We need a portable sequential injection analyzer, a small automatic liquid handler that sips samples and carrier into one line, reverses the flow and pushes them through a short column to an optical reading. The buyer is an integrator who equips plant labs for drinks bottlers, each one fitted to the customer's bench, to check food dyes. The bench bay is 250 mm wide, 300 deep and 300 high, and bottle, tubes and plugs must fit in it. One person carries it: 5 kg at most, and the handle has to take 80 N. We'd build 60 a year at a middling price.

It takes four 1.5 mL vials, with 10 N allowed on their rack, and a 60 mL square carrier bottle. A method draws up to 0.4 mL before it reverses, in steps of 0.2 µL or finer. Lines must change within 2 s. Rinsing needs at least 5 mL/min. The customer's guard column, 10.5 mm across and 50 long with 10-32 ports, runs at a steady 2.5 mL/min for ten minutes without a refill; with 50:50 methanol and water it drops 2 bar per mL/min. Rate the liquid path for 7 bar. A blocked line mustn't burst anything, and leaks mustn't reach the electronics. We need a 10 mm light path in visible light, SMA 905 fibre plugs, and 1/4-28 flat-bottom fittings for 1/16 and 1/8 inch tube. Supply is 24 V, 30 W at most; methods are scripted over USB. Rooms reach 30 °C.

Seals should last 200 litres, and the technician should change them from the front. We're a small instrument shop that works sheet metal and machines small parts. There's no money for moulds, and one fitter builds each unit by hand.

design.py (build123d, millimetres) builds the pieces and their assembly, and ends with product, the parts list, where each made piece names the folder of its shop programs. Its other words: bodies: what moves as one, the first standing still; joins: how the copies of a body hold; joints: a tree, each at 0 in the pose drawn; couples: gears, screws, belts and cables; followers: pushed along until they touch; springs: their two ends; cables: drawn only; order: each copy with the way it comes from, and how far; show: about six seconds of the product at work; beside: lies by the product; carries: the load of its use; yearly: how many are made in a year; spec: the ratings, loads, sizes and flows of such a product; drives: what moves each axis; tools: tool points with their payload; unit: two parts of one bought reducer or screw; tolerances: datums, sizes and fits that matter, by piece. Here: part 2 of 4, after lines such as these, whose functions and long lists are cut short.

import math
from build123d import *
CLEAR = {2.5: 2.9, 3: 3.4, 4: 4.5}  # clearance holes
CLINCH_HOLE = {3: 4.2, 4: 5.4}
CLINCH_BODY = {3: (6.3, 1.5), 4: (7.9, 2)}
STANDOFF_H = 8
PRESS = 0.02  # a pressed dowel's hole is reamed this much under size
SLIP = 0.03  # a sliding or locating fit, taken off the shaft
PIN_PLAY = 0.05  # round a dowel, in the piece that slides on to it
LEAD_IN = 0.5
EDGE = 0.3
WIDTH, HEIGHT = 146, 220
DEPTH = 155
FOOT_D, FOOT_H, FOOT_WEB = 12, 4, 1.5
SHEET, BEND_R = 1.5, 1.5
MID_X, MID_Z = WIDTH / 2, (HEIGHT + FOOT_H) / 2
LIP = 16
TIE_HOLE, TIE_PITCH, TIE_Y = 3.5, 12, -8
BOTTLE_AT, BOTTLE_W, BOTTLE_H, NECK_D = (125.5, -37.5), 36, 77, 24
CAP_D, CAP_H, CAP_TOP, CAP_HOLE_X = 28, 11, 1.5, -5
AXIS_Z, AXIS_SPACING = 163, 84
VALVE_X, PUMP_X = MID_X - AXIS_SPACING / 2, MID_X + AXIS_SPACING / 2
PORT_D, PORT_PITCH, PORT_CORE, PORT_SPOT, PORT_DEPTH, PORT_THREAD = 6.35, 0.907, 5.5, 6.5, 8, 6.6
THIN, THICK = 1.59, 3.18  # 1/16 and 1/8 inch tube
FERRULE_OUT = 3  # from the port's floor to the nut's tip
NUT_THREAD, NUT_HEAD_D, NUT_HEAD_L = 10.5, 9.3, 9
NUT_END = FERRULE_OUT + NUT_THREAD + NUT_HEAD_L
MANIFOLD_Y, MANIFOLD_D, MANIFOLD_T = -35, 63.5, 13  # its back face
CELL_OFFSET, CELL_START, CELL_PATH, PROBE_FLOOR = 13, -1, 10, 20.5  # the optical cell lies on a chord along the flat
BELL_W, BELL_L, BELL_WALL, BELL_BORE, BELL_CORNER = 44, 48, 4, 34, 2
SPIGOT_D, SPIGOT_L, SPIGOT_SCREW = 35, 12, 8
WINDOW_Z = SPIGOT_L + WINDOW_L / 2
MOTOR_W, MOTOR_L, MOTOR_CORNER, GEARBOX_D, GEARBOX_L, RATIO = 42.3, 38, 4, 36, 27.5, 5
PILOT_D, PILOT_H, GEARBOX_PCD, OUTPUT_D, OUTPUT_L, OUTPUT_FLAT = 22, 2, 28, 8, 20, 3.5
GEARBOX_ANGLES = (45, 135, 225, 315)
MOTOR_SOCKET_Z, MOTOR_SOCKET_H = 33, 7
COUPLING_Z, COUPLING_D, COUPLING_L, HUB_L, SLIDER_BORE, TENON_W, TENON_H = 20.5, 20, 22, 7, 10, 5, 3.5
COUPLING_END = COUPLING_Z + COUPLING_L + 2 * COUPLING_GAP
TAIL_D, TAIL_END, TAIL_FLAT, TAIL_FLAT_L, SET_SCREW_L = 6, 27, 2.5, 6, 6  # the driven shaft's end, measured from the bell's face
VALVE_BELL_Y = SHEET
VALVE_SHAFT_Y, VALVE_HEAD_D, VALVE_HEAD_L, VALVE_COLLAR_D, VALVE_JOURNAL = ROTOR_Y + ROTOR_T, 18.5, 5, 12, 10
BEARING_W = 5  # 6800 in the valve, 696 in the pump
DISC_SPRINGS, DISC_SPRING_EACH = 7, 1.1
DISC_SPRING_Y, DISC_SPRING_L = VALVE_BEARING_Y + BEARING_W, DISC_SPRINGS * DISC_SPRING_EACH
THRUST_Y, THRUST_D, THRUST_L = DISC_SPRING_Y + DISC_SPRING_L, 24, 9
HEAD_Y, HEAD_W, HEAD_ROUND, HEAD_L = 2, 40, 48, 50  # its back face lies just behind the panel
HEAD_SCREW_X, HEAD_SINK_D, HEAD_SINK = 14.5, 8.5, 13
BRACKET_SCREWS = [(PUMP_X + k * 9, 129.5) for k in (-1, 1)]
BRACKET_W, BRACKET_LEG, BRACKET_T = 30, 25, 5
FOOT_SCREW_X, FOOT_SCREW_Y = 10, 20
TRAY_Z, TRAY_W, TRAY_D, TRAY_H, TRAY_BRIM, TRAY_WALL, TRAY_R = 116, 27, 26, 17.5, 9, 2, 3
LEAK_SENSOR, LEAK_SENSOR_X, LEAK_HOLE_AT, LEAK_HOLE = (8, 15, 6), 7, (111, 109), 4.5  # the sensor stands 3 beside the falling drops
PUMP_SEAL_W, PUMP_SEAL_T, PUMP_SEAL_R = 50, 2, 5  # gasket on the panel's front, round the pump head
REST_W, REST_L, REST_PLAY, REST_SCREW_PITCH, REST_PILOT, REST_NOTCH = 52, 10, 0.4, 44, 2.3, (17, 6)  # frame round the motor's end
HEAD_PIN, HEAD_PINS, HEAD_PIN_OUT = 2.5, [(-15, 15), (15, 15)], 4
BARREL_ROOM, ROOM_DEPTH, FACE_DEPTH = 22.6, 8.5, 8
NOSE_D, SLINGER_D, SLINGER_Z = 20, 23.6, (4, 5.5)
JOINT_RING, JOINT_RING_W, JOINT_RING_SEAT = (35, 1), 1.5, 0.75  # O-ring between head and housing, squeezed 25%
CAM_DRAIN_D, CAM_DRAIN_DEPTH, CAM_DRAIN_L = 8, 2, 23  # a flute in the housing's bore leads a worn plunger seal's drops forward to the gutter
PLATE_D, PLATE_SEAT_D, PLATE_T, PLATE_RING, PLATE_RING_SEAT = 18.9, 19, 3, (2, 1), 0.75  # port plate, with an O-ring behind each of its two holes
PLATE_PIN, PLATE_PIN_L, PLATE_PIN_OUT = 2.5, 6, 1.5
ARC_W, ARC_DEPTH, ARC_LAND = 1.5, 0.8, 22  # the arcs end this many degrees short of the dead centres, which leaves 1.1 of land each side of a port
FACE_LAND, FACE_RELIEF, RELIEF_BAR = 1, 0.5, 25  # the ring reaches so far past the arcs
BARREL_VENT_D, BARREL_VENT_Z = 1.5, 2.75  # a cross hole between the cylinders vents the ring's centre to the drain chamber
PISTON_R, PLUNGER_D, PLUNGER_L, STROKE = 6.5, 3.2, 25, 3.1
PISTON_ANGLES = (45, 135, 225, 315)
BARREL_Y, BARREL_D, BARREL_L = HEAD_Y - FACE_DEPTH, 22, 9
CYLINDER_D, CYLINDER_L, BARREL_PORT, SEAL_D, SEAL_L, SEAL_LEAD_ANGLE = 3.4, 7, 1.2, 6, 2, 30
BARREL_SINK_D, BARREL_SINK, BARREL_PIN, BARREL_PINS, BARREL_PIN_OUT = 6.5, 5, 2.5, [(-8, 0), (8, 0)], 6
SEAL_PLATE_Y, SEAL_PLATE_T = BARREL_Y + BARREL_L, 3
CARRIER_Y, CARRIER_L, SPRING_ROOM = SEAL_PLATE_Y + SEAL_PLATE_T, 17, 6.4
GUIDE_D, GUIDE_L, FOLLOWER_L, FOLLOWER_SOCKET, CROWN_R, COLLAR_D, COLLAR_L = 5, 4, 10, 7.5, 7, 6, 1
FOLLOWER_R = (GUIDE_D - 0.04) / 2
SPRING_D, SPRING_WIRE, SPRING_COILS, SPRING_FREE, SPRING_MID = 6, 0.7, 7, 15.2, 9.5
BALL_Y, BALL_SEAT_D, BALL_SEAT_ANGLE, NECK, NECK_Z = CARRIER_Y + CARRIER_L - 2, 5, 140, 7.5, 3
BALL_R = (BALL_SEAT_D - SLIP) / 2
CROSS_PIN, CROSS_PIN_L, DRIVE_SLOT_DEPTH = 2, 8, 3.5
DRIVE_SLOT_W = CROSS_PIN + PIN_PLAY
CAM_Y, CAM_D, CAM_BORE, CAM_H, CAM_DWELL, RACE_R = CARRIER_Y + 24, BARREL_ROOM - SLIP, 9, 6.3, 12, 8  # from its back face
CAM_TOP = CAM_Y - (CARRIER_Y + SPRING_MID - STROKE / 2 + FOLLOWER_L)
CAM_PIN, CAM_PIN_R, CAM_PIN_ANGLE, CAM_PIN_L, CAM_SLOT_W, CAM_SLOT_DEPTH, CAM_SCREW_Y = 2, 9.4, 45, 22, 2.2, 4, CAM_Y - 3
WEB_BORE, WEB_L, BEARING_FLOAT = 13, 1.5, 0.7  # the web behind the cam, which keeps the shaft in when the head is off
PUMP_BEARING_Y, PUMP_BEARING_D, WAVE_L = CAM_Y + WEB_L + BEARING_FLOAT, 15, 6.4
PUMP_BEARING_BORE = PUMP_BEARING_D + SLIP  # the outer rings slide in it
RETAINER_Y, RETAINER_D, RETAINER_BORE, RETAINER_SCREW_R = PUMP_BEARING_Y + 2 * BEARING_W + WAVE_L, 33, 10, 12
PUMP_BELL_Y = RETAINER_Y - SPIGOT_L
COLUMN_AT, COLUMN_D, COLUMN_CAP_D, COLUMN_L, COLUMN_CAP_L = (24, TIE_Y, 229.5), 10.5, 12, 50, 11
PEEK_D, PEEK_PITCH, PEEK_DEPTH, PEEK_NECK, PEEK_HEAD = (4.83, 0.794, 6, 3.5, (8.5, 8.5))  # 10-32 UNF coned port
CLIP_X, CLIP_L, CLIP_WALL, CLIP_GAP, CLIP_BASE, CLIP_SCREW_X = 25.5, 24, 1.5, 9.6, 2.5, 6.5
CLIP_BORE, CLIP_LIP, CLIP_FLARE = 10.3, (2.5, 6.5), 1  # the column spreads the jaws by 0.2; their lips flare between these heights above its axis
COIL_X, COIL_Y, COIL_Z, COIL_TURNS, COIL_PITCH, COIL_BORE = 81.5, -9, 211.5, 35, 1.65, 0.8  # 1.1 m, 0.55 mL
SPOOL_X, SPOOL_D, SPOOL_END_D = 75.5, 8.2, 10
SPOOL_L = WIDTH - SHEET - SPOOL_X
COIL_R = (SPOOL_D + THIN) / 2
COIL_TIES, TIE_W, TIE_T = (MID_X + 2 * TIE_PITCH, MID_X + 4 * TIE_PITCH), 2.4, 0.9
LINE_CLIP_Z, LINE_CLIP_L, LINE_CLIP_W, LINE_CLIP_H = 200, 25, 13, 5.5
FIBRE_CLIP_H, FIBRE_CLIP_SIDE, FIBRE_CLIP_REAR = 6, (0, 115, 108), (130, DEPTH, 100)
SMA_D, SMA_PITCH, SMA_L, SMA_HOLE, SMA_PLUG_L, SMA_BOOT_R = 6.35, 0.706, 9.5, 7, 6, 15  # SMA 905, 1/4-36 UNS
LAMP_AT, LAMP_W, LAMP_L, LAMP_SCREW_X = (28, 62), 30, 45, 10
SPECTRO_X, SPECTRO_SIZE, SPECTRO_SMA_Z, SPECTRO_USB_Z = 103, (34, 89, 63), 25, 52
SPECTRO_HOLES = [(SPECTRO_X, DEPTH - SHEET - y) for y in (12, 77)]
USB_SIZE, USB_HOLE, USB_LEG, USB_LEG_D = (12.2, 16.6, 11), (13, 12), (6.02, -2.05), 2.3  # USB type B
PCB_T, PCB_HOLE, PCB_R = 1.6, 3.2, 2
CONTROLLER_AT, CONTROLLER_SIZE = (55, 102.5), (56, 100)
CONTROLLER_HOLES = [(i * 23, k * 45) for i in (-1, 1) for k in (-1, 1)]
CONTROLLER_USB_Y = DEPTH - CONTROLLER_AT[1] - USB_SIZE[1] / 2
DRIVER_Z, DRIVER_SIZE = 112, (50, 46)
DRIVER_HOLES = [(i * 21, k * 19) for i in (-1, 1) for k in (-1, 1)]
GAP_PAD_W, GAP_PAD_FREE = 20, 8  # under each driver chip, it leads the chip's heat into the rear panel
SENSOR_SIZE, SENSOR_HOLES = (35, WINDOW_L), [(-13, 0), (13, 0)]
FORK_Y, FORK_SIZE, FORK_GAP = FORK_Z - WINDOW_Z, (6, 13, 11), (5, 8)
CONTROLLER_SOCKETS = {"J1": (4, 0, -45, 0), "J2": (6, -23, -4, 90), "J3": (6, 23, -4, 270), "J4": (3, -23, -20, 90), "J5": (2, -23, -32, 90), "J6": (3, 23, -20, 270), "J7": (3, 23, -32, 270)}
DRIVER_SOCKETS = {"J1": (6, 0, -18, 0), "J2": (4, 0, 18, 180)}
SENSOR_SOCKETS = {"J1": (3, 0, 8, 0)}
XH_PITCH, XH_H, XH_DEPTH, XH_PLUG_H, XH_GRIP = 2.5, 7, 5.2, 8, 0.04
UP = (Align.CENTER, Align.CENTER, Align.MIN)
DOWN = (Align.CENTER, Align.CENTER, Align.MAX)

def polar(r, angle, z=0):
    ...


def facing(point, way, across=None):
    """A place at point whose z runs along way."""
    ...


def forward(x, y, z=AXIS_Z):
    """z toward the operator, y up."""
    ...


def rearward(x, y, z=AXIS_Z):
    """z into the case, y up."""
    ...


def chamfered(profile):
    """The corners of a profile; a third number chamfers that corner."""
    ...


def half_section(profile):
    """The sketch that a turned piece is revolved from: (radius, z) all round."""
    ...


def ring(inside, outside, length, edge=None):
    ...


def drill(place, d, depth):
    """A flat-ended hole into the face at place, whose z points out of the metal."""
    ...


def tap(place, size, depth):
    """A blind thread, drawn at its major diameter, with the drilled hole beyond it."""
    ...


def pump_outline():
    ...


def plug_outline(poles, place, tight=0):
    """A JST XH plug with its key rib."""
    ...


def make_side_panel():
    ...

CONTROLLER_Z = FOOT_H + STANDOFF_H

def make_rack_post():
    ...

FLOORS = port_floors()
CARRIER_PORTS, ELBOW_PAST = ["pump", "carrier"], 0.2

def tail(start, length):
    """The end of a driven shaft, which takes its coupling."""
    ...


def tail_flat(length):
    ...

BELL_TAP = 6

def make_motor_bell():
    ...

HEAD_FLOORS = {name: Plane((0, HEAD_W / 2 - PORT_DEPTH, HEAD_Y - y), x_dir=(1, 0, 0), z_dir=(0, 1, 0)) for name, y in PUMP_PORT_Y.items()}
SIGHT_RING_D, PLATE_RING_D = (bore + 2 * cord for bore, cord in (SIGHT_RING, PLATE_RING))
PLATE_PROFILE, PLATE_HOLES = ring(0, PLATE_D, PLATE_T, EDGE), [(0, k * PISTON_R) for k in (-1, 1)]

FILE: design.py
def make_port_plate():  # z = 0 is its ground and polished face; it lifts out for renewal
    with BuildPart() as part:
        revolve(half_section(PLATE_PROFILE), Axis.Z)
        with BuildSketch():
            for start in (ARC_LAND, 180 + ARC_LAND):
                with BuildLine(mode=Mode.PRIVATE) as arc:
                    CenterArc((0, 0), PISTON_R, start, 180 - 2 * ARC_LAND)
                SlotArc(arc.edge(), ARC_W)
        extrude(amount=ARC_DEPTH, dir=(0, 0, 1), mode=Mode.SUBTRACT)
        with Locations([(x, y, PLATE_T) for x, y in PLATE_HOLES]):
            CounterBoreHole(BARREL_PORT / 2, PLATE_RING_D / 2, PLATE_RING_SEAT)
        drill(Pos(PISTON_R, 0, PLATE_T), PLATE_PIN + PIN_PLAY, PLATE_PIN_OUT + EDGE)
    return part.part


HOUSING_SHOULDER, HOUSING_L, CAM_SEAT = PUMP_BELL_Y - HEAD_Y, RETAINER_Y - HEAD_Y, CAM_Y - HEAD_Y
HOUSING_OUTSIDE = [(HEAD_ROUND / 2, 0), (HEAD_ROUND / 2, HOUSING_SHOULDER), ((SPIGOT_D - SLIP) / 2, HOUSING_SHOULDER), ((SPIGOT_D - SLIP) / 2, HOUSING_L, LEAD_IN)]
HOUSING_INSIDE = [(PUMP_BEARING_BORE / 2, HOUSING_L, LEAD_IN), (PUMP_BEARING_BORE / 2, CAM_SEAT + WEB_L), (WEB_BORE / 2, CAM_SEAT + WEB_L), (WEB_BORE / 2, CAM_SEAT),
                  (BARREL_ROOM / 2, CAM_SEAT), (BARREL_ROOM / 2, 0, LEAD_IN)]
HEAD_TAP, HEAD_PIN_L, SPIGOT_TAP, FOOT_TAP, RETAINER_TAP = 9, 10, 5, 6.5, 8
CAM_DRAIN = (0, (CAM_DRAIN_D - BARREL_ROOM) / 2 - CAM_DRAIN_DEPTH)


def make_pump_housing():
    with BuildPart() as part:
        revolve(half_section(HOUSING_OUTSIDE + HOUSING_INSIDE), Axis.Z)
        Box(HEAD_W, HEAD_W, HOUSING_L, align=UP, mode=Mode.INTERSECT)
        revolve(half_section(ring(JOINT_RING[0], JOINT_RING[0] + 2 * JOINT_RING_W, JOINT_RING_SEAT)), Axis.Z, mode=Mode.SUBTRACT)
        drill(facing((*CAM_DRAIN, 0), (0, 0, -1)), CAM_DRAIN_D, CAM_DRAIN_L)
        for k in (-1, 1):
            tap(facing((k * HEAD_SCREW_X, 0, 0), (0, 0, -1)), 4, HEAD_TAP)
            tap(Pos(k * RETAINER_SCREW_R, 0, HOUSING_L), 3, RETAINER_TAP)
            tap(facing((0, k * SPIGOT_D / 2, HOUSING_SHOULDER + SPIGOT_SCREW), (0, k, 0)), 3, SPIGOT_TAP)
            tap(facing((k * FOOT_SCREW_X, -HEAD_W / 2, FOOT_SCREW_Y - HEAD_Y), (0, -1, 0)), 3, FOOT_TAP)
        for x, y in HEAD_PINS:
            drill(facing((x, y, 0), (0, 0, -1)), HEAD_PIN - PRESS, HEAD_PIN_L - HEAD_PIN_OUT)
        drill(Pos(polar(CAM_PIN_R, 180 - CAM_PIN_ANGLE, HOUSING_L)), CAM_PIN + PIN_PLAY, HOUSING_L - CAM_SEAT)  # free, lest it bulge the bearings' bore
        drill(facing((-HEAD_W / 2, 0, CAM_SCREW_Y - HEAD_Y), (-1, 0, 0)), 3, 10)  # M3 through
    return part.part


CAM_SLOT_END = CAM_PIN_R - 0.2
CAM_PROFILE = [(CAM_BORE / 2, 0, EDGE), (CAM_D / 2, 0, LEAD_IN), (CAM_D / 2, CAM_H), (CAM_BORE / 2, CAM_H)]


def withdrawn(angle):
    """How far a piston stands behind its front dead centre. It rests while its port crosses a land, then gains speed evenly
    just as the piston ahead of it loses speed, so that the four together move the same volume at every step."""
    angle = abs((angle + 180) % 360 - 180)
    if angle > 90:
        return STROKE - withdrawn(180 - angle)
    ramp = 90 - 2 * CAM_DWELL
    run = min(max(angle - CAM_DWELL, 0), ramp)
    return STROKE / 90 * (run ** 2 / (2 * ramp) + max(angle - CAM_DWELL - ramp, 0))


def race_plane(angle):
    """The plane across the cam's race, about the centre of its hollow: x outward, y away from the metal."""
    before, crown, after = (polar(PISTON_R, a, CAM_TOP + CROWN_R - withdrawn(a)) for a in (angle - 0.1, angle, angle + 0.1))
    plane = Plane(crown, x_dir=polar(1, angle), z_dir=before - after)
    return plane.shift_origin(crown + plane.y_dir * (RACE_R - CROWN_R))


def make_cam():  # z = 0 is its back; the race is highest at +x, and 17 degrees steep at most
    planes = [race_plane(angle) for angle in range(0, 360, 6)]
    rails = [Edge.make_spline([plane.from_local_coords(polar(RACE_R, across - 90)) for plane in planes], periodic=True, parameters=list(range(len(planes) + 1)))
             for across in range(-25, 46, 10)]
    with BuildPart() as part:
        revolve(half_section(CAM_PROFILE), Axis.Z)
        split(bisect_by=Shell.make_loft([Wire([rail]) for rail in rails]).face())
        with BuildSketch():
            with PolarLocations(CAM_D / 2, 1, start_angle=CAM_PIN_ANGLE):
                SlotCenterToCenter(CAM_D - 2 * CAM_SLOT_END, CAM_SLOT_W)
        extrude(amount=CAM_SLOT_DEPTH, mode=Mode.SUBTRACT)
    return part.part


FACE_IN, FACE_OUT = PISTON_R - ARC_W / 2 - FACE_LAND, PISTON_R + ARC_W / 2 + FACE_LAND
BARREL_PROFILE = [(0, FACE_RELIEF), (FACE_IN, FACE_RELIEF), (FACE_IN, 0), (FACE_OUT, 0), (FACE_OUT, FACE_RELIEF), (NOSE_D / 2, FACE_RELIEF, EDGE), (NOSE_D / 2, SLINGER_Z[0]),
                  (SLINGER_D / 2, SLINGER_Z[0]), (SLINGER_D / 2, SLINGER_Z[1]), (BARREL_D / 2, SLINGER_Z[1]), (BARREL_D / 2, BARREL_L, EDGE), (0, BARREL_L)]


def make_barrel():
    with BuildPart() as part:
        revolve(half_section(BARREL_PROFILE), Axis.Z)
        for angle in PISTON_ANGLES:
            for d, depth in ((SEAL_D, SEAL_L), (CYLINDER_D, CYLINDER_L), (BARREL_PORT, BARREL_L)):
                drill(Pos(polar(PISTON_R, angle, BARREL_L)), d, depth)
            with Locations(polar(PISTON_R, angle, BARREL_L)):  # lead-in for the seal's outer lip
                Cone(SEAL_D / 2, SEAL_D / 2 + LEAD_IN * math.tan(math.radians(SEAL_LEAD_ANGLE)), LEAD_IN, align=DOWN, mode=Mode.SUBTRACT)
        with Locations(facing((0, 0, 0), (0, 0, -1))):
            CounterBoreHole(CLEAR[3] / 2, BARREL_SINK_D / 2, BARREL_SINK)
        for x, y in BARREL_PINS:
            drill(Pos(x, y, BARREL_L), BARREL_PIN + PIN_PLAY, BARREL_PIN_OUT - SEAL_PLATE_T + LEAD_IN)
        drill(facing((0, BARREL_D / 2, BARREL_VENT_Z), (0, 1, 0)), BARREL_VENT_D, BARREL_D)
    return part.part


SEAL_PLATE_PROFILE = ring(CLEAR[3], BARREL_D, SEAL_PLATE_T, EDGE)


def make_seal_plate():  # guides each plunger within 0.015 just behind its seal, backs the seals and seats the return springs
    with BuildPart() as part:
        revolve(half_section(SEAL_PLATE_PROFILE), Axis.Z)
        with Locations((0, 0, SEAL_PLATE_T)):
            for holes, d in (([polar(PISTON_R, angle) for angle in PISTON_ANGLES], PLUNGER_D), (BARREL_PINS, BARREL_PIN)):
                with Locations(holes):
                    CounterSinkHole((d + SLIP) / 2, d / 2 + EDGE, counter_sink_angle=90)
    return part.part


BALL_SEAT_TIP = BALL_Y - CARRIER_Y - BALL_R / math.sin(math.radians(BALL_SEAT_ANGLE / 2))
BALL_SEAT_RIM = BALL_SEAT_TIP + BALL_SEAT_D / 2 / math.tan(math.radians(BALL_SEAT_ANGLE / 2))
CARRIER_PROFILE = [(0, 0), (BARREL_D / 2, 0, EDGE), (BARREL_D / 2, CARRIER_L, LEAD_IN), (BALL_SEAT_D / 2, CARRIER_L, EDGE), (BALL_SEAT_D / 2, BALL_SEAT_RIM), (0, BALL_SEAT_TIP)]
BARREL_PIN_L = 12


def make_piston_carrier():  # holds the springs, and guides the followers next to the cam; its slot takes the cross pin either way round
    with BuildPart() as part:
        revolve(half_section(CARRIER_PROFILE), Axis.Z)
        with Locations([facing(polar(PISTON_R, angle), (0, 0, -1)) for angle in PISTON_ANGLES]):
            CounterBoreHole(GUIDE_D / 2, SPRING_ROOM / 2, CARRIER_L - GUIDE_L)
        tap(facing((0, 0, 0), (0, 0, -1)), 3, BELL_TAP)
        for x, y in BARREL_PINS:
            drill(facing((x, y, 0), (0, 0, -1)), BARREL_PIN - PRESS, BARREL_PIN_L - BARREL_PIN_OUT)
        with BuildSketch(Plane.YZ):
            with Locations((0, CARRIER_L)):
                Rectangle(DRIVE_SLOT_W, 2 * DRIVE_SLOT_DEPTH)
                RegularPolygon(DRIVE_SLOT_W / 2 + LEAD_IN, 4)
        extrude(amount=BARREL_D, both=True, mode=Mode.SUBTRACT)
    return part.part


PUMP_SHAFT_L = PUMP_BELL_Y + TAIL_END - BALL_Y
PUMP_JOURNAL_Z = (PUMP_BEARING_Y - BALL_Y, PUMP_BEARING_Y + 2 * BEARING_W + 1 - BALL_Y)
PUMP_SHAFT_PROFILE = [(0, 0), (BALL_R, 0), (BALL_R, NECK_Z), (NECK / 2, NECK_Z, EDGE), (NECK / 2, PUMP_JOURNAL_Z[0]),
                      (TAIL_D / 2, PUMP_JOURNAL_Z[0]), (TAIL_D / 2, PUMP_JOURNAL_Z[1]), *tail(PUMP_JOURNAL_Z[1] + LEAD_IN, PUMP_SHAFT_L)]


def make_pump_shaft():  # z = 0 is the centre of its ball end
    with BuildPart() as part:
        with BuildSketch(Plane.XZ):
            with BuildLine():
                Polyline(*chamfered(PUMP_SHAFT_PROFILE)[1:], (0, -BALL_R))
                CenterArc((0, 0), BALL_R, -90, 90)
            make_face()
        revolve(axis=Axis.Z)
        drill(facing((TAIL_D / 2, 0, 0), (1, 0, 0)), CROSS_PIN - PRESS, TAIL_D)
        tail_flat(PUMP_SHAFT_L)
    return part.part


FOLLOWER_BORE, CROWN_ANGLE = PLUNGER_D + 0.05, math.degrees(math.asin(FOLLOWER_R / CROWN_R))
FOLLOWER_RIM = FOLLOWER_L - CROWN_R + polar(CROWN_R, CROWN_ANGLE).X


def make_follower():  # its collar keeps it in the carrier; its greased crown bears 600 MPa in the race under 23 N
    with BuildPart() as part:
        with BuildSketch(Plane.XZ):
            with BuildLine():
                Polyline((0, FOLLOWER_L), (0, FOLLOWER_SOCKET), (FOLLOWER_BORE / 2, FOLLOWER_SOCKET), (FOLLOWER_BORE / 2, 0), (COLLAR_D / 2, 0), (COLLAR_D / 2, COLLAR_L),
                         (FOLLOWER_R, COLLAR_L), (FOLLOWER_R, FOLLOWER_RIM))
                CenterArc((0, FOLLOWER_L - CROWN_R), CROWN_R, 90 - CROWN_ANGLE, CROWN_ANGLE)
            make_face()
        revolve(axis=Axis.Z)
    return part.part


# How far each piston stands behind mid-stroke; its angle is seen from the front
LIFTS = [withdrawn(angle) - STROKE / 2 for angle in PISTON_ANGLES]
SPRING_SHORT, SPRING_LONG = SPRING_MID + min(LIFTS), SPRING_MID + max(LIFTS)


def return_spring(length):  # 8.4 to 14.6 N; the same spring on all four pistons, fitted at two lengths
    with BuildPart() as part:
        revolve(half_section(ring(SPRING_D - 2 * SPRING_WIRE, SPRING_D, length)), Axis.Z)
    return part.part


def make_return_spring_short():
    return return_spring(SPRING_SHORT)


def make_return_spring_long():
    return return_spring(SPRING_LONG)


def make_retainer():
    with BuildPart() as part:
        with BuildSketch():
            Circle(RETAINER_D / 2)
            Circle(RETAINER_BORE / 2, mode=Mode.SUBTRACT)
            with GridLocations(2 * RETAINER_SCREW_R, 0, 2, 1):
                Circle(CLEAR[3] / 2, mode=Mode.SUBTRACT)
        extrude(amount=SHEET)
    return part.part


BRACKET_Z = AXIS_Z - HEAD_W / 2


def make_pump_bracket():  # stock angle; its origin is the middle of the outer corner
    with BuildPart() as part:
        with BuildSketch(Plane.YZ):
            Rectangle(BRACKET_LEG, BRACKET_T, align=(Align.MIN, Align.MAX))
            Rectangle(BRACKET_T, BRACKET_LEG, align=(Align.MIN, Align.MAX))
        extrude(amount=BRACKET_W / 2, both=True)
        for x, z in BRACKET_SCREWS:  # M3 through
            drill(facing((x - PUMP_X, 0, z - BRACKET_Z), (0, -1, 0)), 3, BRACKET_T)
        for k in (-1, 1):
            drill(Pos(k * FOOT_SCREW_X, FOOT_SCREW_Y - SHEET, 0), CLEAR[3], BRACKET_T)
    return part.part


def make_drip_tray():  # z = 0 is its underside, and y = 0 lies on the front panel
    with BuildPart() as part:
        Box(TRAY_W, TRAY_D, TRAY_BRIM, align=(Align.CENTER, Align.MAX, Align.MIN))
        with BuildSketch(Plane.XY.offset(TRAY_WALL)):
            with Locations((0, -TRAY_WALL)):
                RectangleRounded(TRAY_W - 2 * TRAY_WALL, TRAY_D - 2 * TRAY_WALL, TRAY_R, align=(Align.CENTER, Align.MAX))
        extrude(amount=TRAY_BRIM, mode=Mode.SUBTRACT)
        Box(TRAY_W, TRAY_WALL, TRAY_H, align=(Align.CENTER, Align.MAX, Align.MIN))
        for x, z in BRACKET_SCREWS:
            drill(facing((x - PUMP_X, -TRAY_WALL, z - TRAY_Z), (0, -1, 0)), CLEAR[3], TRAY_WALL)
    return part.part


def make_motor_rest():  # carries the far end of the pump's motor, and leaves it free lengthwise; z = 0 lies on the rear panel
    with BuildPart() as part:
        with BuildSketch():
            RectangleRounded(REST_W, REST_W, (REST_W - REST_SCREW_PITCH) / 2)
            with GridLocations(REST_SCREW_PITCH, REST_SCREW_PITCH, 2, 2):
                Circle(REST_PILOT / 2, mode=Mode.SUBTRACT)
        extrude(amount=REST_L)
        with BuildSketch() as opening:
            Rectangle(MOTOR_W + REST_PLAY, MOTOR_W + REST_PLAY)
            chamfer(opening.vertices(), MOTOR_CORNER)
        extrude(amount=REST_L, mode=Mode.SUBTRACT)
        chamfer(part.faces().sort_by(Axis.Z)[-1].inner_wires().sort_by(SortBy.LENGTH)[-1].edges(), 2 * LEAD_IN)
        with Locations((-REST_W / 2, 0, REST_L)):  # for the motor's socket
            Box(REST_W / 2, *REST_NOTCH, align=DOWN, mode=Mode.SUBTRACT)
    return part.part


# ================================================================ column clip and coil spool
CLIP_AXIS = COLUMN_AT[2] - HEIGHT
CLIP_SEAT = CLIP_AXIS - COLUMN_D / 2 - 0.1  # the screws' heads lie just under the column


def make_column_clip():
    with BuildPart() as part:
        with BuildSketch(Plane.YZ):
            Rectangle(LIP, CLIP_BASE, align=(Align.CENTER, Align.MIN))
            Rectangle(COLUMN_D - 2, CLIP_AXIS, align=(Align.CENTER, Align.MIN))
            with Locations((0, CLIP_AXIS)):
                Circle(CLIP_BORE / 2 + CLIP_WALL)
                for half, mode in ((CLIP_GAP / 2 + CLIP_WALL - EDGE, Mode.ADD), (CLIP_GAP / 2, Mode.SUBTRACT)):  # lips
                    Polygon((-half, CLIP_LIP[0]), (half, CLIP_LIP[0]), (half + CLIP_FLARE, CLIP_LIP[1]), (-half - CLIP_FLARE, CLIP_LIP[1]), align=None, mode=mode)
                Rectangle(CLIP_GAP, COLUMN_D, align=(Align.CENTER, Align.MIN), mode=Mode.SUBTRACT)
            with Locations((0, CLIP_AXIS - (COLUMN_D - CLIP_BORE) / 2)):
                Circle(CLIP_BORE / 2, mode=Mode.SUBTRACT)
        extrude(amount=CLIP_L / 2, both=True)
        for k in (-1, 1):  # for ISO 10642 M3
            with Locations((k * CLIP_SCREW_X, 0, CLIP_SEAT)):
                CounterSinkHole(CLEAR[3] / 2, 3.36, counter_sink_angle=90)
    return part.part


SPOOL_WAIST = (COIL_X - THIN / 2 - 0.7 - SPOOL_X, COIL_X + COIL_TURNS * COIL_PITCH + THIN / 2 + 0.7 - SPOOL_X)
SPOOL_PROFILE = [(0, 0), (SPOOL_END_D / 2, 0, LEAD_IN), (SPOOL_END_D / 2, SPOOL_WAIST[0]), (SPOOL_D / 2, SPOOL_WAIST[0]), (SPOOL_D / 2, SPOOL_WAIST[1]),
                 (SPOOL_END_D / 2, SPOOL_WAIST[1]), (SPOOL_END_D / 2, SPOOL_L, EDGE), (0, SPOOL_L)]
SPOOL_TAP = 8


def make_coil_spool():
    with BuildPart() as part:
        revolve(half_section(SPOOL_PROFILE), Axis.Z)
        tap(Pos(0, 0, SPOOL_L), 3, SPOOL_TAP)
    return part.part


# ================================================================ boards
def bare_board(size, holes):
    with BuildPart() as part:
        with BuildSketch():
            RectangleRounded(*size, PCB_R)
            with Locations(holes):
                Circle(PCB_HOLE / 2, mode=Mode.SUBTRACT)
        extrude(amount=PCB_T)
    return part.part


def make_controller_board():
    with BuildPart() as part:
        add(bare_board(CONTROLLER_SIZE, CONTROLLER_HOLES))
        for k in (-1, 1):
            drill(Pos(k * USB_LEG[0], CONTROLLER_USB_Y + USB_LEG[1], PCB_T), USB_LEG_D, PCB_T)
    return part.part


def make_driver_board():
    return bare_board(DRIVER_SIZE, DRIVER_HOLES)


def make_sensor_board():
    return bare_board(SENSOR_SIZE, SENSOR_HOLES)


# ================================================================ bought pieces
def turned(profile):
    with BuildPart() as part:
        revolve(half_section(profile), Axis.Z)
    return part.part


def shank(d, length):
    return [(0, -length), (d / 2, -length, 0.12 * d), (d / 2, 0)]


def hex_socket(top, across, depth):
    with BuildSketch(Plane.XY.offset(top - depth)) as sketch:
        RegularPolygon(across / 2, 6, major_radius=False)
    extrude(sketch.sketch, depth, mode=Mode.SUBTRACT)


def make_pan_screw(d, length):  # ISO 7045
    head, high = {3: (5.6, 2.4), 4: (8, 3.1)}[d]
    with BuildPart() as part:
        revolve(half_section(shank(d, length) + [(head / 2, 0), (head / 2, high), (0, high)]), Axis.Z)
        fillet(part.edges().group_by(Axis.Z)[-1], 0.55 * high)
        with Locations((0, 0, high)):
            for turn in (0, 90):
                Box(0.52 * head, 0.12 * head, 0.6 * high, rotation=(0, 0, turn), align=DOWN, mode=Mode.SUBTRACT)
    return part.part


def make_tapping_screw():  # ISO 7049 ST2.9 x 9.5
    with BuildPart() as part:
        revolve(half_section([(0, -9.5), (0.3, -9.5), (1.45, -7.2), (1.45, 0), (2.75, 0), (2.75, 2.4), (0, 2.4)]), Axis.Z)
        fillet(part.edges().group_by(Axis.Z)[-1], 1)
        with Locations((0, 0, 2.4)):
            for turn in (0, 90):
                Box(2.9, 0.7, 1.3, rotation=(0, 0, turn), align=DOWN, mode=Mode.SUBTRACT)
    return part.part


def make_cap_screw(d, length):  # ISO 4762
    head, key = {2.5: (4.5, 2), 3: (5.5, 2.5), 4: (7, 3)}[d]
    with BuildPart() as part:
        revolve(half_section(shank(d, length) + [(head / 2, 0), (head / 2, d, 0.1 * d), (0, d)]), Axis.Z)
        hex_socket(d, key, 0.55 * d)
    return part.part


def make_button_screw(d, length):  # ISO 7380
    head, high, key = {3: (5.7, 1.65, 2), 4: (7.6, 2.2, 2.5)}[d]
    with BuildPart() as part:
        with BuildSketch(Plane.XZ):
            with BuildLine():
                Polyline((0.22 * head, high), (0, high), (0, -length), (0.38 * d, -length), (d / 2, 0.12 * d - length), (d / 2, 0), (head / 2, 0), (head / 2, 0.15 * high))
                ThreePointArc((head / 2, 0.15 * high), (0.38 * head, 0.68 * high), (0.22 * head, high))
            make_face()
        revolve(axis=Axis.Z)
        hex_socket(high, key, 0.6 * high)
    return part.part


def make_countersunk_screw(length):  # ISO 10642 M3
    with BuildPart() as part:
        revolve(half_section([(0, -length), (1.5, -length, 0.3), (1.5, -1.86), (3.36, 0), (0, 0)]), Axis.Z)
        hex_socket(0, 2, 1.3)
    return part.part


def make_set_screw(d, length):  # ISO 4026
    with BuildPart() as part:
        revolve(half_section(shank(d, length) + [(0, 0)]), Axis.Z)
        hex_socket(0, d / 2, 0.39 * length)
    return part.part


def make_dowel(d, length):  # ISO 2338
    return turned([(0, 0), (d / 2, 0, 0.1 * d), (d / 2, length, 0.1 * d), (0, length)])


def make_clinch_nut(d):
    body, high = CLINCH_BODY[d]
    return turned([(d / 2, -0.9), (CLINCH_HOLE[d] / 2, -0.9), (CLINCH_HOLE[d] / 2, 0), (body / 2, 0), (body / 2, high), (d / 2, high)])


def make_foot():
    return turned([(3.2, -FOOT_H), (FOOT_D / 2 - 1, -FOOT_H), (FOOT_D / 2, 0), (1.6, 0), (1.6, -FOOT_WEB), (3.2, -FOOT_WEB)])


def make_thin_nut(d, across, high):  # ISO 4035
    with BuildPart() as part:
        with BuildSketch():
            RegularPolygon(across / 2, 6, major_radius=False)
            Circle(d / 2, mode=Mode.SUBTRACT)
        extrude(amount=high)
    return part.part


def bearing_rings(bore, outside):
    """Inner and outer ring of a ball bearing."""
    inner = bore + 0.32 * (outside - bore)
    return turned([(bore / 2, 0, EDGE), (inner / 2, 0), (inner / 2, BEARING_W), (bore / 2, BEARING_W, EDGE)]), turned(ring(inner + 0.2, outside, BEARING_W, EDGE))


def make_thrust_race():  # 51100: shaft washer, with balls and cage as one ring
    with BuildPart() as part:
        revolve(half_section(ring(VALVE_JOURNAL, THRUST_D, 2.6)), Axis.Z)
        with Locations((0, 0, THRUST_L / 2)):
            Torus(8.5, 2.38)
    return part.part


def make_thrust_washer():  # 51100: housing washer with its groove
    with BuildPart() as part:
        revolve(half_section([(5.5, THRUST_L - 2.6), (THRUST_D / 2, THRUST_L - 2.6), (THRUST_D / 2, THRUST_L), (5.5, THRUST_L)]), Axis.Z)
        with Locations((0, 0, THRUST_L / 2)):
            Torus(8.5, 2.4, mode=Mode.SUBTRACT)
    return part.part


def make_disc_springs():  # DIN 2093 B 20 in series, as pressed and in one piece
    each, inner, outer, flat, rise = DISC_SPRING_EACH, 5.1, 10, 0.6, DISC_SPRING_EACH - 0.8
    outside, inside = [(inner, 0)], []
    for z in (k * each for k in range(0, DISC_SPRINGS, 2)):
        outside += [(inner + flat, z), (outer, z + rise), (outer, min(z + 2 * each - rise, DISC_SPRING_L))]
        inside += [(inner, z + each - rise), (outer - flat, z + each), (inner, z + each + rise)]
    return turned(outside + inside[-2::-1])


def make_o_ring(bore, cord):
    with BuildPart() as part:
        Torus((bore + cord) / 2, cord / 2)
    return part.part


def make_coupling_hub(bore, tenon_angle):  # z = 0 is its outer end
    with BuildPart() as part:
        revolve(half_section([(bore / 2, 0, EDGE), (COUPLING_D / 2, 0, EDGE), (COUPLING_D / 2, HUB_L), (bore / 2, HUB_L)]), Axis.Z)
        with BuildSketch(Plane.XY.offset(HUB_L)):
            Circle(COUPLING_D / 2)
            Circle(SLIDER_BORE / 2, mode=Mode.SUBTRACT)
            Rectangle(COUPLING_D + 1, TENON_W, rotation=tenon_angle, mode=Mode.INTERSECT)
        extrude(amount=TENON_H)
        drill(facing((0, COUPLING_D / 2, HUB_L / 2), (0, 1, 0)), 4, COUPLING_D / 2)  # M4
    return part.part


def make_coupling_slider():
    length = COUPLING_L - 2 * HUB_L
    with BuildPart() as part:
        revolve(half_section(ring(SLIDER_BORE, COUPLING_D, length)), Axis.Z)
        with Locations(Location(), Pos(0, 0, length) * Rot(0, 0, 90)):
            Box(COUPLING_D + 1, TENON_W, 2 * TENON_H + 0.2, mode=Mode.SUBTRACT)
    return part.part


def make_wave_spring():  # crest-to-crest, drawn as its envelope
    return turned(ring(11.6, PUMP_BEARING_D - 0.4, WAVE_L))


def make_lip_seal():  # its groove faces the liquid; drawn as squeezed in its seat, without its spring
    return turned([(PLUNGER_D / 2, 0), (2, 0), (2, 1.3), (2.6, 1.3), (2.6, 0), (SEAL_D / 2, 0), (SEAL_D / 2, SEAL_L), (PLUNGER_D / 2, SEAL_L)])


# The gear motor's four parts have z = 0 at the gearbox's mounting face.
def make_gearbox_case():
    with BuildPart() as part:
        revolve(half_section([(4.05, -PILOT_H), ((PILOT_D - SLIP) / 2, -PILOT_H, EDGE), ((PILOT_D - SLIP) / 2, 0), (GEARBOX_D / 2, 0, LEAD_IN), (GEARBOX_D / 2, GEARBOX_L),
                              (14, GEARBOX_L), (14, 11), (4.05, 11)]), Axis.Z)
        for angle in GEARBOX_ANGLES:
            tap(facing(polar(GEARBOX_PCD / 2, angle), (0, 0, -1)), 3, BELL_TAP)
    return part.part


def make_gearbox_output():  # shaft and planet carrier
    with BuildPart() as part:
        revolve(half_section([(0, -OUTPUT_L), (OUTPUT_D / 2, -OUTPUT_L, LEAD_IN), (OUTPUT_D / 2, -3), (4.6, -3), (4.6, -PILOT_H - 0.1), (4, -PILOT_H - 0.1), (4, 11.1), (13.5, 11.1),
                              (13.5, GEARBOX_L - 2), (3.6, GEARBOX_L - 2), (3.6, 15), (0, 15)]), Axis.Z)
        with Locations((0, OUTPUT_FLAT, -OUTPUT_L)):
            Box(OUTPUT_D, 1, 15, align=(Align.CENTER, Align.MIN, Align.MIN), mode=Mode.SUBTRACT)
    return part.part


MOTOR_SOCKET = Plane((0, MOTOR_W / 2 + MOTOR_SOCKET_H, GEARBOX_L + MOTOR_SOCKET_Z), x_dir=(1, 0, 0), z_dir=(0, 1, 0)).location


def make_motor_stator():
    with BuildPart() as part:
        for start, length, corner in ((0, 9, MOTOR_CORNER), (9, MOTOR_L - 19, 6), (MOTOR_L - 10, 10, MOTOR_CORNER)):  # end cap, laminations, end cap
            with BuildSketch(Plane.XY.offset(GEARBOX_L + start)) as sketch:
                Rectangle(MOTOR_W, MOTOR_W)
                chamfer(sketch.vertices(), corner)
            extrude(amount=length)
        revolve(half_section([(0, GEARBOX_L), (2.55, GEARBOX_L), (2.55, GEARBOX_L + 7), (11.2, GEARBOX_L + 7), (11.2, GEARBOX_L + MOTOR_L - 7),
                              (2.55, GEARBOX_L + MOTOR_L - 7), (2.55, GEARBOX_L + MOTOR_L), (0, GEARBOX_L + MOTOR_L)]), Axis.Z, mode=Mode.SUBTRACT)
        with Locations(MOTOR_SOCKET):
            Box(15, 7, MOTOR_SOCKET_H, align=DOWN)
        extrude(plug_outline(4, MOTOR_SOCKET), -XH_DEPTH, mode=Mode.SUBTRACT)
    return part.part

def make_motor_rotor():  # with the sun pinion on its shaft
    front, back = GEARBOX_L + 7.1, GEARBOX_L + MOTOR_L - 7.1
    return turned([(0, 16), (3.3, 16), (3.3, 25), (2.5, 25), (2.5, front), (11, front), (11, back), (2.5, back), (2.5, back + 6), (0, back + 6)])


# Nuts and ferrules have z = 0 at the port's floor.
def make_ferrule(tube):
    return turned([(tube / 2, 0), (2.55, 0), (2.55, FERRULE_OUT), (tube / 2 + 0.35, FERRULE_OUT + 3), (tube / 2, FERRULE_OUT + 3)])


def make_tube_nut(tube):
    neck = FERRULE_OUT + NUT_THREAD
    return turned([(2.55, FERRULE_OUT), (PORT_D / 2, FERRULE_OUT, EDGE), (PORT_D / 2, neck), (NUT_HEAD_D / 2, neck, EDGE), (NUT_HEAD_D / 2, NUT_END, EDGE),
                   (tube / 2 + 0.1, NUT_END), (tube / 2 + 0.1, FERRULE_OUT + 3.2), (tube / 2 + 0.35, FERRULE_OUT + 3.2), (tube / 2 + 0.35, FERRULE_OUT + 3)])


def make_column_body():  # holder with its cartridge, along z from its middle
    half = COLUMN_L / 2 - COLUMN_CAP_L
    return turned([(0.4, -half), (COLUMN_D / 2, -half), (COLUMN_D / 2, half), (0.4, half), (0.4, 5), (2.3, 5), (2.3, -5), (0.4, -5)])


def make_column_cap():  # with a coned port; z = 0 is its outer end; its diamond knurl is drawn square
    with BuildPart() as part:
        revolve(half_section([(PEEK_D / 2, 0), (COLUMN_CAP_D / 2, 0, LEAD_IN), (COLUMN_CAP_D / 2, -COLUMN_CAP_L, LEAD_IN), (0.4, -COLUMN_CAP_L),
                              (0.4, -PEEK_DEPTH - 3), (1, -PEEK_DEPTH - 3), (2, -PEEK_DEPTH), (PEEK_D / 2, -PEEK_DEPTH)]), Axis.Z)
        with BuildSketch():
            with PolarLocations(COLUMN_CAP_D / 2 + 0.1, 24):
                Rectangle(0.55, 0.55, rotation=45)
        extrude(amount=-COLUMN_CAP_L, mode=Mode.SUBTRACT)
        with BuildSketch(Plane.XZ):
            with Locations((COLUMN_CAP_D / 2 + 0.1, -COLUMN_CAP_L / 2)):
                with GridLocations(0, 1.5, 1, 6):
                    Rectangle(0.5, 0.5, rotation=45)
        revolve(axis=Axis.Z, mode=Mode.SUBTRACT)
    return part.part


PEEK_END = PEEK_NECK + PEEK_HEAD[1]


def make_column_nut():  # z = 0 is the cap's end
    return turned([(0.85, -PEEK_DEPTH - 3), (1, -PEEK_DEPTH - 3), (2, -PEEK_DEPTH), (2, 1.5 - PEEK_DEPTH), (PEEK_D / 2, 1.5 - PEEK_DEPTH), (PEEK_D / 2, PEEK_NECK),
                   (PEEK_HEAD[0] / 2, PEEK_NECK, LEAD_IN), (PEEK_HEAD[0] / 2, PEEK_END, LEAD_IN), (0.85, PEEK_END)])


def make_holding_coil():  # close-wound tube, drawn as rings without a bore
    with BuildPart() as part:
        with BuildSketch(Plane.XZ):
            with Locations([(COIL_R, k * COIL_PITCH) for k in range(COIL_TURNS + 1)]):
                Circle(THIN / 2)
            with Locations((COIL_R, 0)):
                Rectangle(THIN / 2, COIL_TURNS * COIL_PITCH, align=(Align.CENTER, Align.MIN))
        revolve(axis=Axis.Z)
    return part.part


def make_coil_tie():  # round the coil and the lip's edge, through a tie hole; its origin is the coil's axis
    def loop(more):
        with BuildSketch() as hull:
            Circle(COIL_R + THIN / 2)
            with Locations((-LIP - COIL_Y, HEIGHT - SHEET - COIL_Z)):
                Rectangle(LIP + TIE_Y - 1.2, SHEET, align=Align.MIN)
            make_hull()
            if more:
                offset(amount=more)
        return hull.sketch

    with BuildPart() as part:
        extrude(loop(TIE_T), TIE_W / 2, both=True)
        with Locations((COIL_R + THIN / 2 + 1.5, 0)):
            Box(2.6, 4, 4)
        extrude(loop(0), TIE_W, both=True, mode=Mode.SUBTRACT)
    return part.part


def make_line_clip(high):  # z = 0 is its adhesive face; the lines run along y
    with BuildPart() as part:
        with BuildSketch(Plane.XZ):
            RectangleRounded(LINE_CLIP_W, high, 0.6, align=(Align.CENTER, Align.MIN))
            with Locations((1.2, high / 2)):
                Rectangle(LINE_CLIP_W - 2.4, high - 2.4, mode=Mode.SUBTRACT)
        extrude(amount=LINE_CLIP_L / 2, both=True)
    return part.part


# Each light guide is a loose bundle of 50 um fibres. Its tightest bend, R 15, puts 120 MPa in the glass, which bears 200 for good.
# The fibre probes have z = 0 at their ports' floors. The detector's probe is bent toward -x outside its nut.
DETECTOR_TIP, LAMP_TIP = CELL_START + CELL_PATH - PROBE_FLOOR, -CELL_START - PROBE_FLOOR
PROBE_BEND, PROBE_BEND_R = 16, 40
PROBE_KNEE = Pos(-PROBE_BEND_R, 0, NUT_END + 1) * Rot(0, -PROBE_BEND, 0) * Pos(PROBE_BEND_R, 0, 0)
NEEDLE_L, SLEEVE_L, BOOT_L = 5, 15, 33
BOOT_END = PROBE_KNEE * Pos(0, 0, NEEDLE_L + SLEEVE_L + BOOT_L)
RELIEF_R, RELIEF_BEND = 26, 60
RELIEF_BANDS = [(0, 14, 6.5), (19, 11, 5.6)]  # marker sleeves: from this angle, over this angle, so thick
RELIEF_TAB = [(-3, 0.2), (-3, 2), (-5.5, -1), (-5.5, -6), (-3.6, -6), (-3.6, 0.2)]  # the first marker's loose end
RELIEF_END = BOOT_END * Pos(-RELIEF_R, 0, 0) * Rot(0, -RELIEF_BEND, 0) * Pos(RELIEF_R, 0, 0)
LAMP_SLEEVE, LAMP_BOOT_R, LAMP_BOOT_BEND = (NUT_END + 4, NUT_END + 16), 16, 85
LAMP_BOOT = Pos(0, 0, LAMP_SLEEVE[1]) * Rot(0, 0, 100)  # it curves away rearward
LAMP_BOOT_END = LAMP_BOOT * Pos(-LAMP_BOOT_R, 0, 0) * Rot(0, -LAMP_BOOT_BEND, 0) * Pos(LAMP_BOOT_R, 0, 0)


def bent(place, radius, angle, d):
    """A round rod that leaves place along z and bends toward -x."""
    plane = Plane(place)
    with BuildSketch(plane) as sketch:
        Circle(d / 2)
    revolve(sketch.sketch, Axis(plane.origin - plane.x_dir * radius, -plane.y_dir), angle)


def make_detector_probe():
    with BuildPart() as part:
        with Locations((0, 0, DETECTOR_TIP)):
            Cylinder(THIN / 2, NUT_END + 1 - DETECTOR_TIP, align=UP)
        bent(Pos(0, 0, NUT_END + 1), PROBE_BEND_R, PROBE_BEND, THIN)
        with Locations(PROBE_KNEE):
            Cylinder(THIN / 2, NEEDLE_L, align=UP)
            with Locations((0, 0, NEEDLE_L)):
                Cone(1.2, 2.3, 2, align=UP)
            with Locations((0, 0, NEEDLE_L + 2)):
                Cylinder(2.3, SLEEVE_L - 2, align=UP)
    return part.part


def make_probe_boot():  # ribbed
    ribs = [(r, z + dz) for z in range(4, BOOT_L - 3, 2) for r, dz in ((3.25, 0), (2.9, 0.4), (2.9, 0.8), (3.25, 1.2))]
    return turned([(0, 0), (3.25, 0, LEAD_IN), *ribs, (3.25, BOOT_L, LEAD_IN), (0, BOOT_L)])


def make_probe_relief():
    with BuildPart() as part:
        bent(Location(), RELIEF_R, RELIEF_BEND, 5)
        for start, angle, d in RELIEF_BANDS:
            bent(Pos(-RELIEF_R, 0, 0) * Rot(0, -start, 0) * Pos(RELIEF_R, 0, 0), RELIEF_R, angle, d)
        with BuildSketch(Plane.XZ):
            Polygon(*RELIEF_TAB, align=None)
        extrude(amount=0.3, both=True)
    return part.part


def make_lamp_probe():
    return turned([(0, LAMP_TIP), (THIN / 2, LAMP_TIP), (THIN / 2, LAMP_SLEEVE[0]), (2.1, LAMP_SLEEVE[0], LEAD_IN), (2.1, LAMP_SLEEVE[1]), (0, LAMP_SLEEVE[1])])


def make_lamp_boot():
    with BuildPart() as part:
        bent(Location(), LAMP_BOOT_R, LAMP_BOOT_BEND, 4.2)
    return part.part


SMA_BOOT_END = Pos(-SMA_BOOT_R, 0, SMA_PLUG_L + SMA_BOOT_R) * Rot(0, -90, 0)


def make_fibre_plug():  # SMA 905 with a right-angle boot; z = 0 is the end of the socket's nose
    with BuildPart() as part:
        revolve(half_section([(0, -7), (1.58, -7), (1.58, 0), (SMA_D / 2, 0), (SMA_D / 2, -5), (3.9, -5), (3.9, 4), (2.8, 4), (2.8, SMA_PLUG_L), (0, SMA_PLUG_L)]), Axis.Z)
        bent(Pos(0, 0, SMA_PLUG_L), SMA_BOOT_R, 90, 4.6)
        with BuildSketch(Plane.XY.offset(0.5)):
            RegularPolygon(4, 6, major_radius=False)
        extrude(amount=3)
    return part.part


def sma_nose(place):
    with Locations(place):
        Cylinder(SMA_D / 2, SMA_L, align=UP)
    drill(place * Pos(0, 0, SMA_L), 3.18, 8)


# Lamp and spectrometer have z = 0 on the rear panel's inner face, and their noses pass through it.
UNIT_SOCKET = lambda length: Pos(0, 0, -length) * Rot(0, 180, 0)


def make_lamp():
    with BuildPart() as part:
        Box(LAMP_W, LAMP_W, LAMP_L, align=DOWN)
        with BuildSketch(Plane.XY.offset(-12)):  # cooling fins
            with GridLocations(5, LAMP_W, 5, 2):
                Rectangle(2.5, 8)
        extrude(amount=12 - LAMP_L, mode=Mode.SUBTRACT)
        sma_nose(Location())
        for k in (-1, 1):
            tap(Pos(k * LAMP_SCREW_X, 0, 0), 3, BELL_TAP)
        extrude(plug_outline(2, UNIT_SOCKET(LAMP_L)), -XH_DEPTH, mode=Mode.SUBTRACT)
    return part.part


SPECTRO_Z = FOOT_H + SHEET + SPECTRO_SIZE[2] / 2
SPECTRO_TAPS = [(0, -SPECTRO_SIZE[2] / 2, y - DEPTH + SHEET) for _, y in SPECTRO_HOLES]


def make_spectrometer():
    wide, long, high = SPECTRO_SIZE
    with BuildPart() as part:
        Box(wide, high, long, align=DOWN)
        fillet(part.edges().filter_by(Axis.X), 2)
        sma_nose(Pos(0, SPECTRO_SMA_Z - SPECTRO_Z, 0))
        with Locations((0, SPECTRO_USB_Z - SPECTRO_Z, 0)):
            Box(8.5, 7.8, 9, align=DOWN, mode=Mode.SUBTRACT)
        for point in SPECTRO_TAPS:
            tap(facing(point, (0, -1, 0)), 3, BELL_TAP)
        extrude(plug_outline(3, UNIT_SOCKET(long)), -XH_DEPTH, mode=Mode.SUBTRACT)
    return part.part


def make_socket(poles):  # JST XH header
    with BuildPart() as part:
        Box((poles - 1) * XH_PITCH + 4.9, 5.75, XH_H, align=UP)
        extrude(plug_outline(poles, Pos(0, 0, XH_H)), -XH_DEPTH, mode=Mode.SUBTRACT)
    return part.part


def make_plug(poles):  # z = 0 is the socket's mouth
    with BuildPart() as part:
        extrude(plug_outline(poles, Pos(0, 0, -XH_DEPTH), XH_GRIP), XH_PLUG_H)
        with Locations((0, 0, XH_PLUG_H - XH_DEPTH)):
            Box((poles - 1) * XH_PITCH + 4.8, 5.6, 1, align=DOWN)
    return part.part


def make_usb_socket():
    with BuildPart() as part:
        Box(*USB_SIZE, align=UP)
        with BuildSketch(Plane.XZ.offset(-USB_SIZE[1] / 2)):
            with Locations((0, USB_SIZE[2] / 2)):
                Rectangle(8.5, 7.8)
                Rectangle(5.6, 3.2, mode=Mode.SUBTRACT)
        extrude(amount=9, mode=Mode.SUBTRACT)
    return part.part


def make_light_barrier():  # hangs under its board
    with BuildPart() as part:
        Box(*FORK_SIZE, align=DOWN)
        with Locations((0, 0, -FORK_SIZE[2])):
            Box(FORK_SIZE[0], *FORK_GAP, align=UP, mode=Mode.SUBTRACT)
    return part.part


def make_gap_pad():  # drawn as squeezed between the rear panel and its board
    with BuildPart() as part:
        Box(GAP_PAD_W, GAP_PAD_W, STANDOFF_H - SHEET, align=UP)
    return part.part


def make_leak_sensor():  # its lead leaves at the top
    with BuildPart() as part:
        Box(*LEAK_SENSOR, align=UP)
    return part.part


def make_pump_seal():  # cut 0.3 under the head all round, and drawn as spread by it
    with BuildPart() as part:
        with BuildSketch():
            RectangleRounded(PUMP_SEAL_W, PUMP_SEAL_W, PUMP_SEAL_R)
        extrude(amount=PUMP_SEAL_T)
        extrude(pump_outline(), PUMP_SEAL_T, mode=Mode.SUBTRACT)
    return part.part


def make_jack():
    return turned([(0, -13), (3.25, -13), (3.25, -8), (4, -8), (4, 0), (5, 0), (5, 2), (2.8, 2), (2.8, -7), (1, -7), (1, 1), (0, 1)])


def make_fuse_holder():
    with BuildPart() as part:
        revolve(half_section([(0, -30), (2.5, -30), (2.5, -24), (5, -24), (5, -10), (6, -10), (6, 0), (7.5, 0), (7.5, 2), (5.5, 2), (5.5, 6, LEAD_IN), (0, 6)]), Axis.Z)
        with Locations((0, 0, 6)):
            Box(8, 1.2, 1.5, align=DOWN, mode=Mode.SUBTRACT)
    return part.part


SWITCH_TAG_X, SWITCH_TAG_L = 3.5, 17


def make_switch():
    with BuildPart() as part:
        Box(19, 12.7, 11, align=DOWN)
        Box(21, 15, 2, align=UP)
        with GridLocations(2 * SWITCH_TAG_X, 0, 2, 1):
            Box(0.8, 4.8, SWITCH_TAG_L, align=DOWN)
        with BuildSketch(Plane.XZ):
            Polygon((-8.3, 2), (8.3, 2), (8.3, 5), (0, 3.2), (-8.3, 3), align=None)
            with Locations([(k * 9.5, -SHEET) for k in (-1, 1)]):  # catches
                Rectangle(1, 2, align=(Align.CENTER, Align.MAX))
        extrude(amount=5, both=True)
    return part.part


VIAL_DEPTH = 35.5


def make_vial():  # z = 0 is the underside of its rim
    with BuildPart() as part:
        revolve(half_section([(0, -VIAL_DEPTH), (2.2, -VIAL_DEPTH, 1), (5.3, -17), (5.4, 0), (6.5, 0), (6.5, 2.5, LEAD_IN), (0.9, 2.5), (0.9, 1.3), (4.5, 1.3), (4.5, -17),
                              (1.4, 1.5 - VIAL_DEPTH), (0, 1.2 - VIAL_DEPTH)]), Axis.Z)
        with BuildSketch(Plane.XY.offset(1.4)):  # thumb tab
            with Locations((-5.6, 0)):
                Ellipse(3, 4)
        extrude(amount=1)
        with BuildSketch(Plane.XZ):  # hinge
            with Locations((8, 1.25)):
                SlotOverall(5, 2.3)
                SlotOverall(4, 1.3, mode=Mode.SUBTRACT)
        extrude(amount=2, both=True)
    return part.part


def make_bottle():
    with BuildPart() as part:
        for wall, mode in ((0, Mode.ADD), (2.2, Mode.SUBTRACT)):
            side = BOTTLE_W - 2 * wall
            for z, w, r in ((2 * wall, side - 4, 7 - wall), (2 * wall + 1, side - 1.2, 7 - wall), (2 * wall + 3.5, side, 7 - wall), (53, side, 7 - wall), (57, side - 1.2, 8 - wall),
                            (60 - wall / 2, side - 4.5, 10 - wall), (62.5 - wall / 2, side - 9.5, 12 - wall)):
                with BuildSketch(Plane.XY.offset(z)):
                    RectangleRounded(w, w, r)
            loft(ruled=True, mode=mode)
            with Locations((0, 0, 60)):
                Cylinder(NECK_D / 2 - 1.4 * wall, BOTTLE_H - 60, align=UP, mode=mode)
    return part.part


def make_bottle_cap():  # z = 0 lies on the bottle's mouth
    with BuildPart() as part:
        revolve(half_section([(0, 0), (NECK_D / 2, 0), (NECK_D / 2, CAP_TOP - CAP_H), (CAP_D / 2, CAP_TOP - CAP_H), (CAP_D / 2, CAP_TOP), (0, CAP_TOP)]), Axis.Z)
        fillet(part.edges().group_by(Axis.Z)[-1], 1)
        drill(Pos(CAP_HOLE_X, 0, CAP_TOP), THICK + 0.5, CAP_TOP)  # loose on the tube, so that air gets in
    return part.part


# ================================================================ places
MANIFOLD = forward(VALVE_X, MANIFOLD_Y)
HEAD = forward(PUMP_X, HEAD_Y)
PORTS = {name: MANIFOLD * floor.location for name, floor in FLOORS.items()} | {name: HEAD * floor.location for name, floor in HEAD_FLOORS.items()}
THICK_PORTS = CARRIER_PORTS + ["rear"]
THIN_PORTS = [name for name in PORTS if name not in THICK_PORTS]
NUT_PORTS = {"Black nut": ["waste", "common", "vial 3", "vial 1", "front"], "Red nut": ["column", "vial 2"], "Blue nut": ["vial 4", "cell in"],
             "Green nut": ["cell out", "detector", "lamp"], "Wide nut": THICK_PORTS}
SIDES = [facing((0, DEPTH / 2, MID_Z), (1, 0, 0), (0, 1, 0)), facing((WIDTH, DEPTH / 2, MID_Z), (-1, 0, 0), (0, -1, 0))]
BELLS = [rearward(VALVE_X, VALVE_BELL_Y), rearward(PUMP_X, PUMP_BELL_Y)]
SET_SCREWS = [(TAIL_FLAT, COUPLING_Z + HUB_L / 2), (OUTPUT_FLAT, COUPLING_END - HUB_L / 2)]  # the flat that each bears on, and its place in the bell
GEARBOXES = [bell * Pos(0, 0, BELL_L) for bell in BELLS]
STATORS = [GEARBOXES[0] * Rot(0, 0, 90), GEARBOXES[1] * Rot(0, 0, -90)]  # the sockets face each other
PISTONS = [(PUMP_X + polar(PISTON_R, angle).X, AXIS_Z + polar(PISTON_R, angle).Y, CARRIER_Y + SPRING_MID + lift) for angle, lift in zip(PISTON_ANGLES, LIFTS)]
CONTROLLER = Pos(*CONTROLLER_AT, CONTROLLER_Z)
DRIVERS = [forward(x, DEPTH - STANDOFF_H, DRIVER_Z) for x in (VALVE_X, PUMP_X)]
SENSOR = Pos(VALVE_X, VALVE_BELL_Y + WINDOW_Z, AXIS_Z + BELL_W / 2)
LAMP = rearward(LAMP_AT[0], DEPTH - SHEET, LAMP_AT[1])
SPECTROMETER = rearward(SPECTRO_X, DEPTH - SHEET, SPECTRO_Z)
FIBRE_PLUGS = [LAMP * Pos(0, 0, SMA_L) * Rot(0, 0, -115), SPECTROMETER * Pos(0, SPECTRO_SMA_Z - SPECTRO_Z, SMA_L) * Rot(0, 0, -50)]
FIBRE_CLIPS = [facing(FIBRE_CLIP_SIDE, (-1, 0, 0), (0, 0, 1)), facing(FIBRE_CLIP_REAR, (0, 1, 0), (-1, 0, 0))]
COLUMN_ENDS = [facing(Vector(COLUMN_AT) + Vector(k * COLUMN_L / 2, 0, 0), (k, 0, 0)) for k in (-1, 1)]
BOARDS = {"Controller board-1": (CONTROLLER, CONTROLLER_SOCKETS), "Driver board-1": (DRIVERS[0], DRIVER_SOCKETS),
          "Driver board-2": (DRIVERS[1], DRIVER_SOCKETS), "Sensor board-1": (SENSOR, SENSOR_SOCKETS)}
# Every mouth that takes a plug: poles, place
MOUTHS = {(board, ref): (poles, place * Pos(x, y, PCB_T + XH_H) * Rot(0, 0, turn)) for board, (place, sockets) in BOARDS.items() for ref, (poles, x, y, turn) in sockets.items()}
MOUTHS |= {("Motor stator-1", ""): (4, STATORS[0] * MOTOR_SOCKET), ("Motor stator-2", ""): (4, STATORS[1] * MOTOR_SOCKET),
           ("Lamp-1", ""): (2, LAMP * UNIT_SOCKET(LAMP_L)), ("Spectrometer-1", ""): (3, SPECTROMETER * UNIT_SOCKET(SPECTRO_SIZE[1]))}


def mouths(poles, on_boards=False):
    return [key for key, (n, _) in MOUTHS.items() if n == poles and (key[1] or not on_boards)]


if __name__ == "__main__":
    side_panel, post, bell, follower, driver_board = make_side_panel(), make_rack_post(), make_motor_bell(), make_follower(), make_driver_board()
    driving_hub, slider, driven_hub = make_coupling_hub(OUTPUT_D, 90), make_coupling_slider(), make_coupling_hub(TAIL_D, 0)
    plate_ring, rest_screw, fibre_clip = make_o_ring(*PLATE_RING), make_tapping_screw(), make_line_clip(FIBRE_CLIP_H)
    short_spring, long_spring, gap_pad = make_return_spring_short(), make_return_spring_long(), make_gap_pad()
    pan_m4, pan_m3, button_m3 = make_pan_screw(4, 6), make_pan_screw(3, 6), make_button_screw(3, 6)
    bracket_screw = make_pan_screw(3, 8)
    bell_screw, handle_screw, clip_screw, set_screw = make_button_screw(3, 8), make_button_screw(4, 8), make_countersunk_screw(8), make_set_screw(4, SET_SCREW_L)
    gearbox_screw, foot_screw, head_screw, stator_screw = make_cap_screw(3, 8), make_cap_screw(3, 10), make_cap_screw(4, 45), make_cap_screw(2.5, 20)
    clinch_m3, clinch_m4, standoff, washer = make_clinch_nut(3), make_clinch_nut(4), turned(ring(3, CLINCH_HOLE[3], STANDOFF_H)), turned(ring(4.3, 9, 0.8))
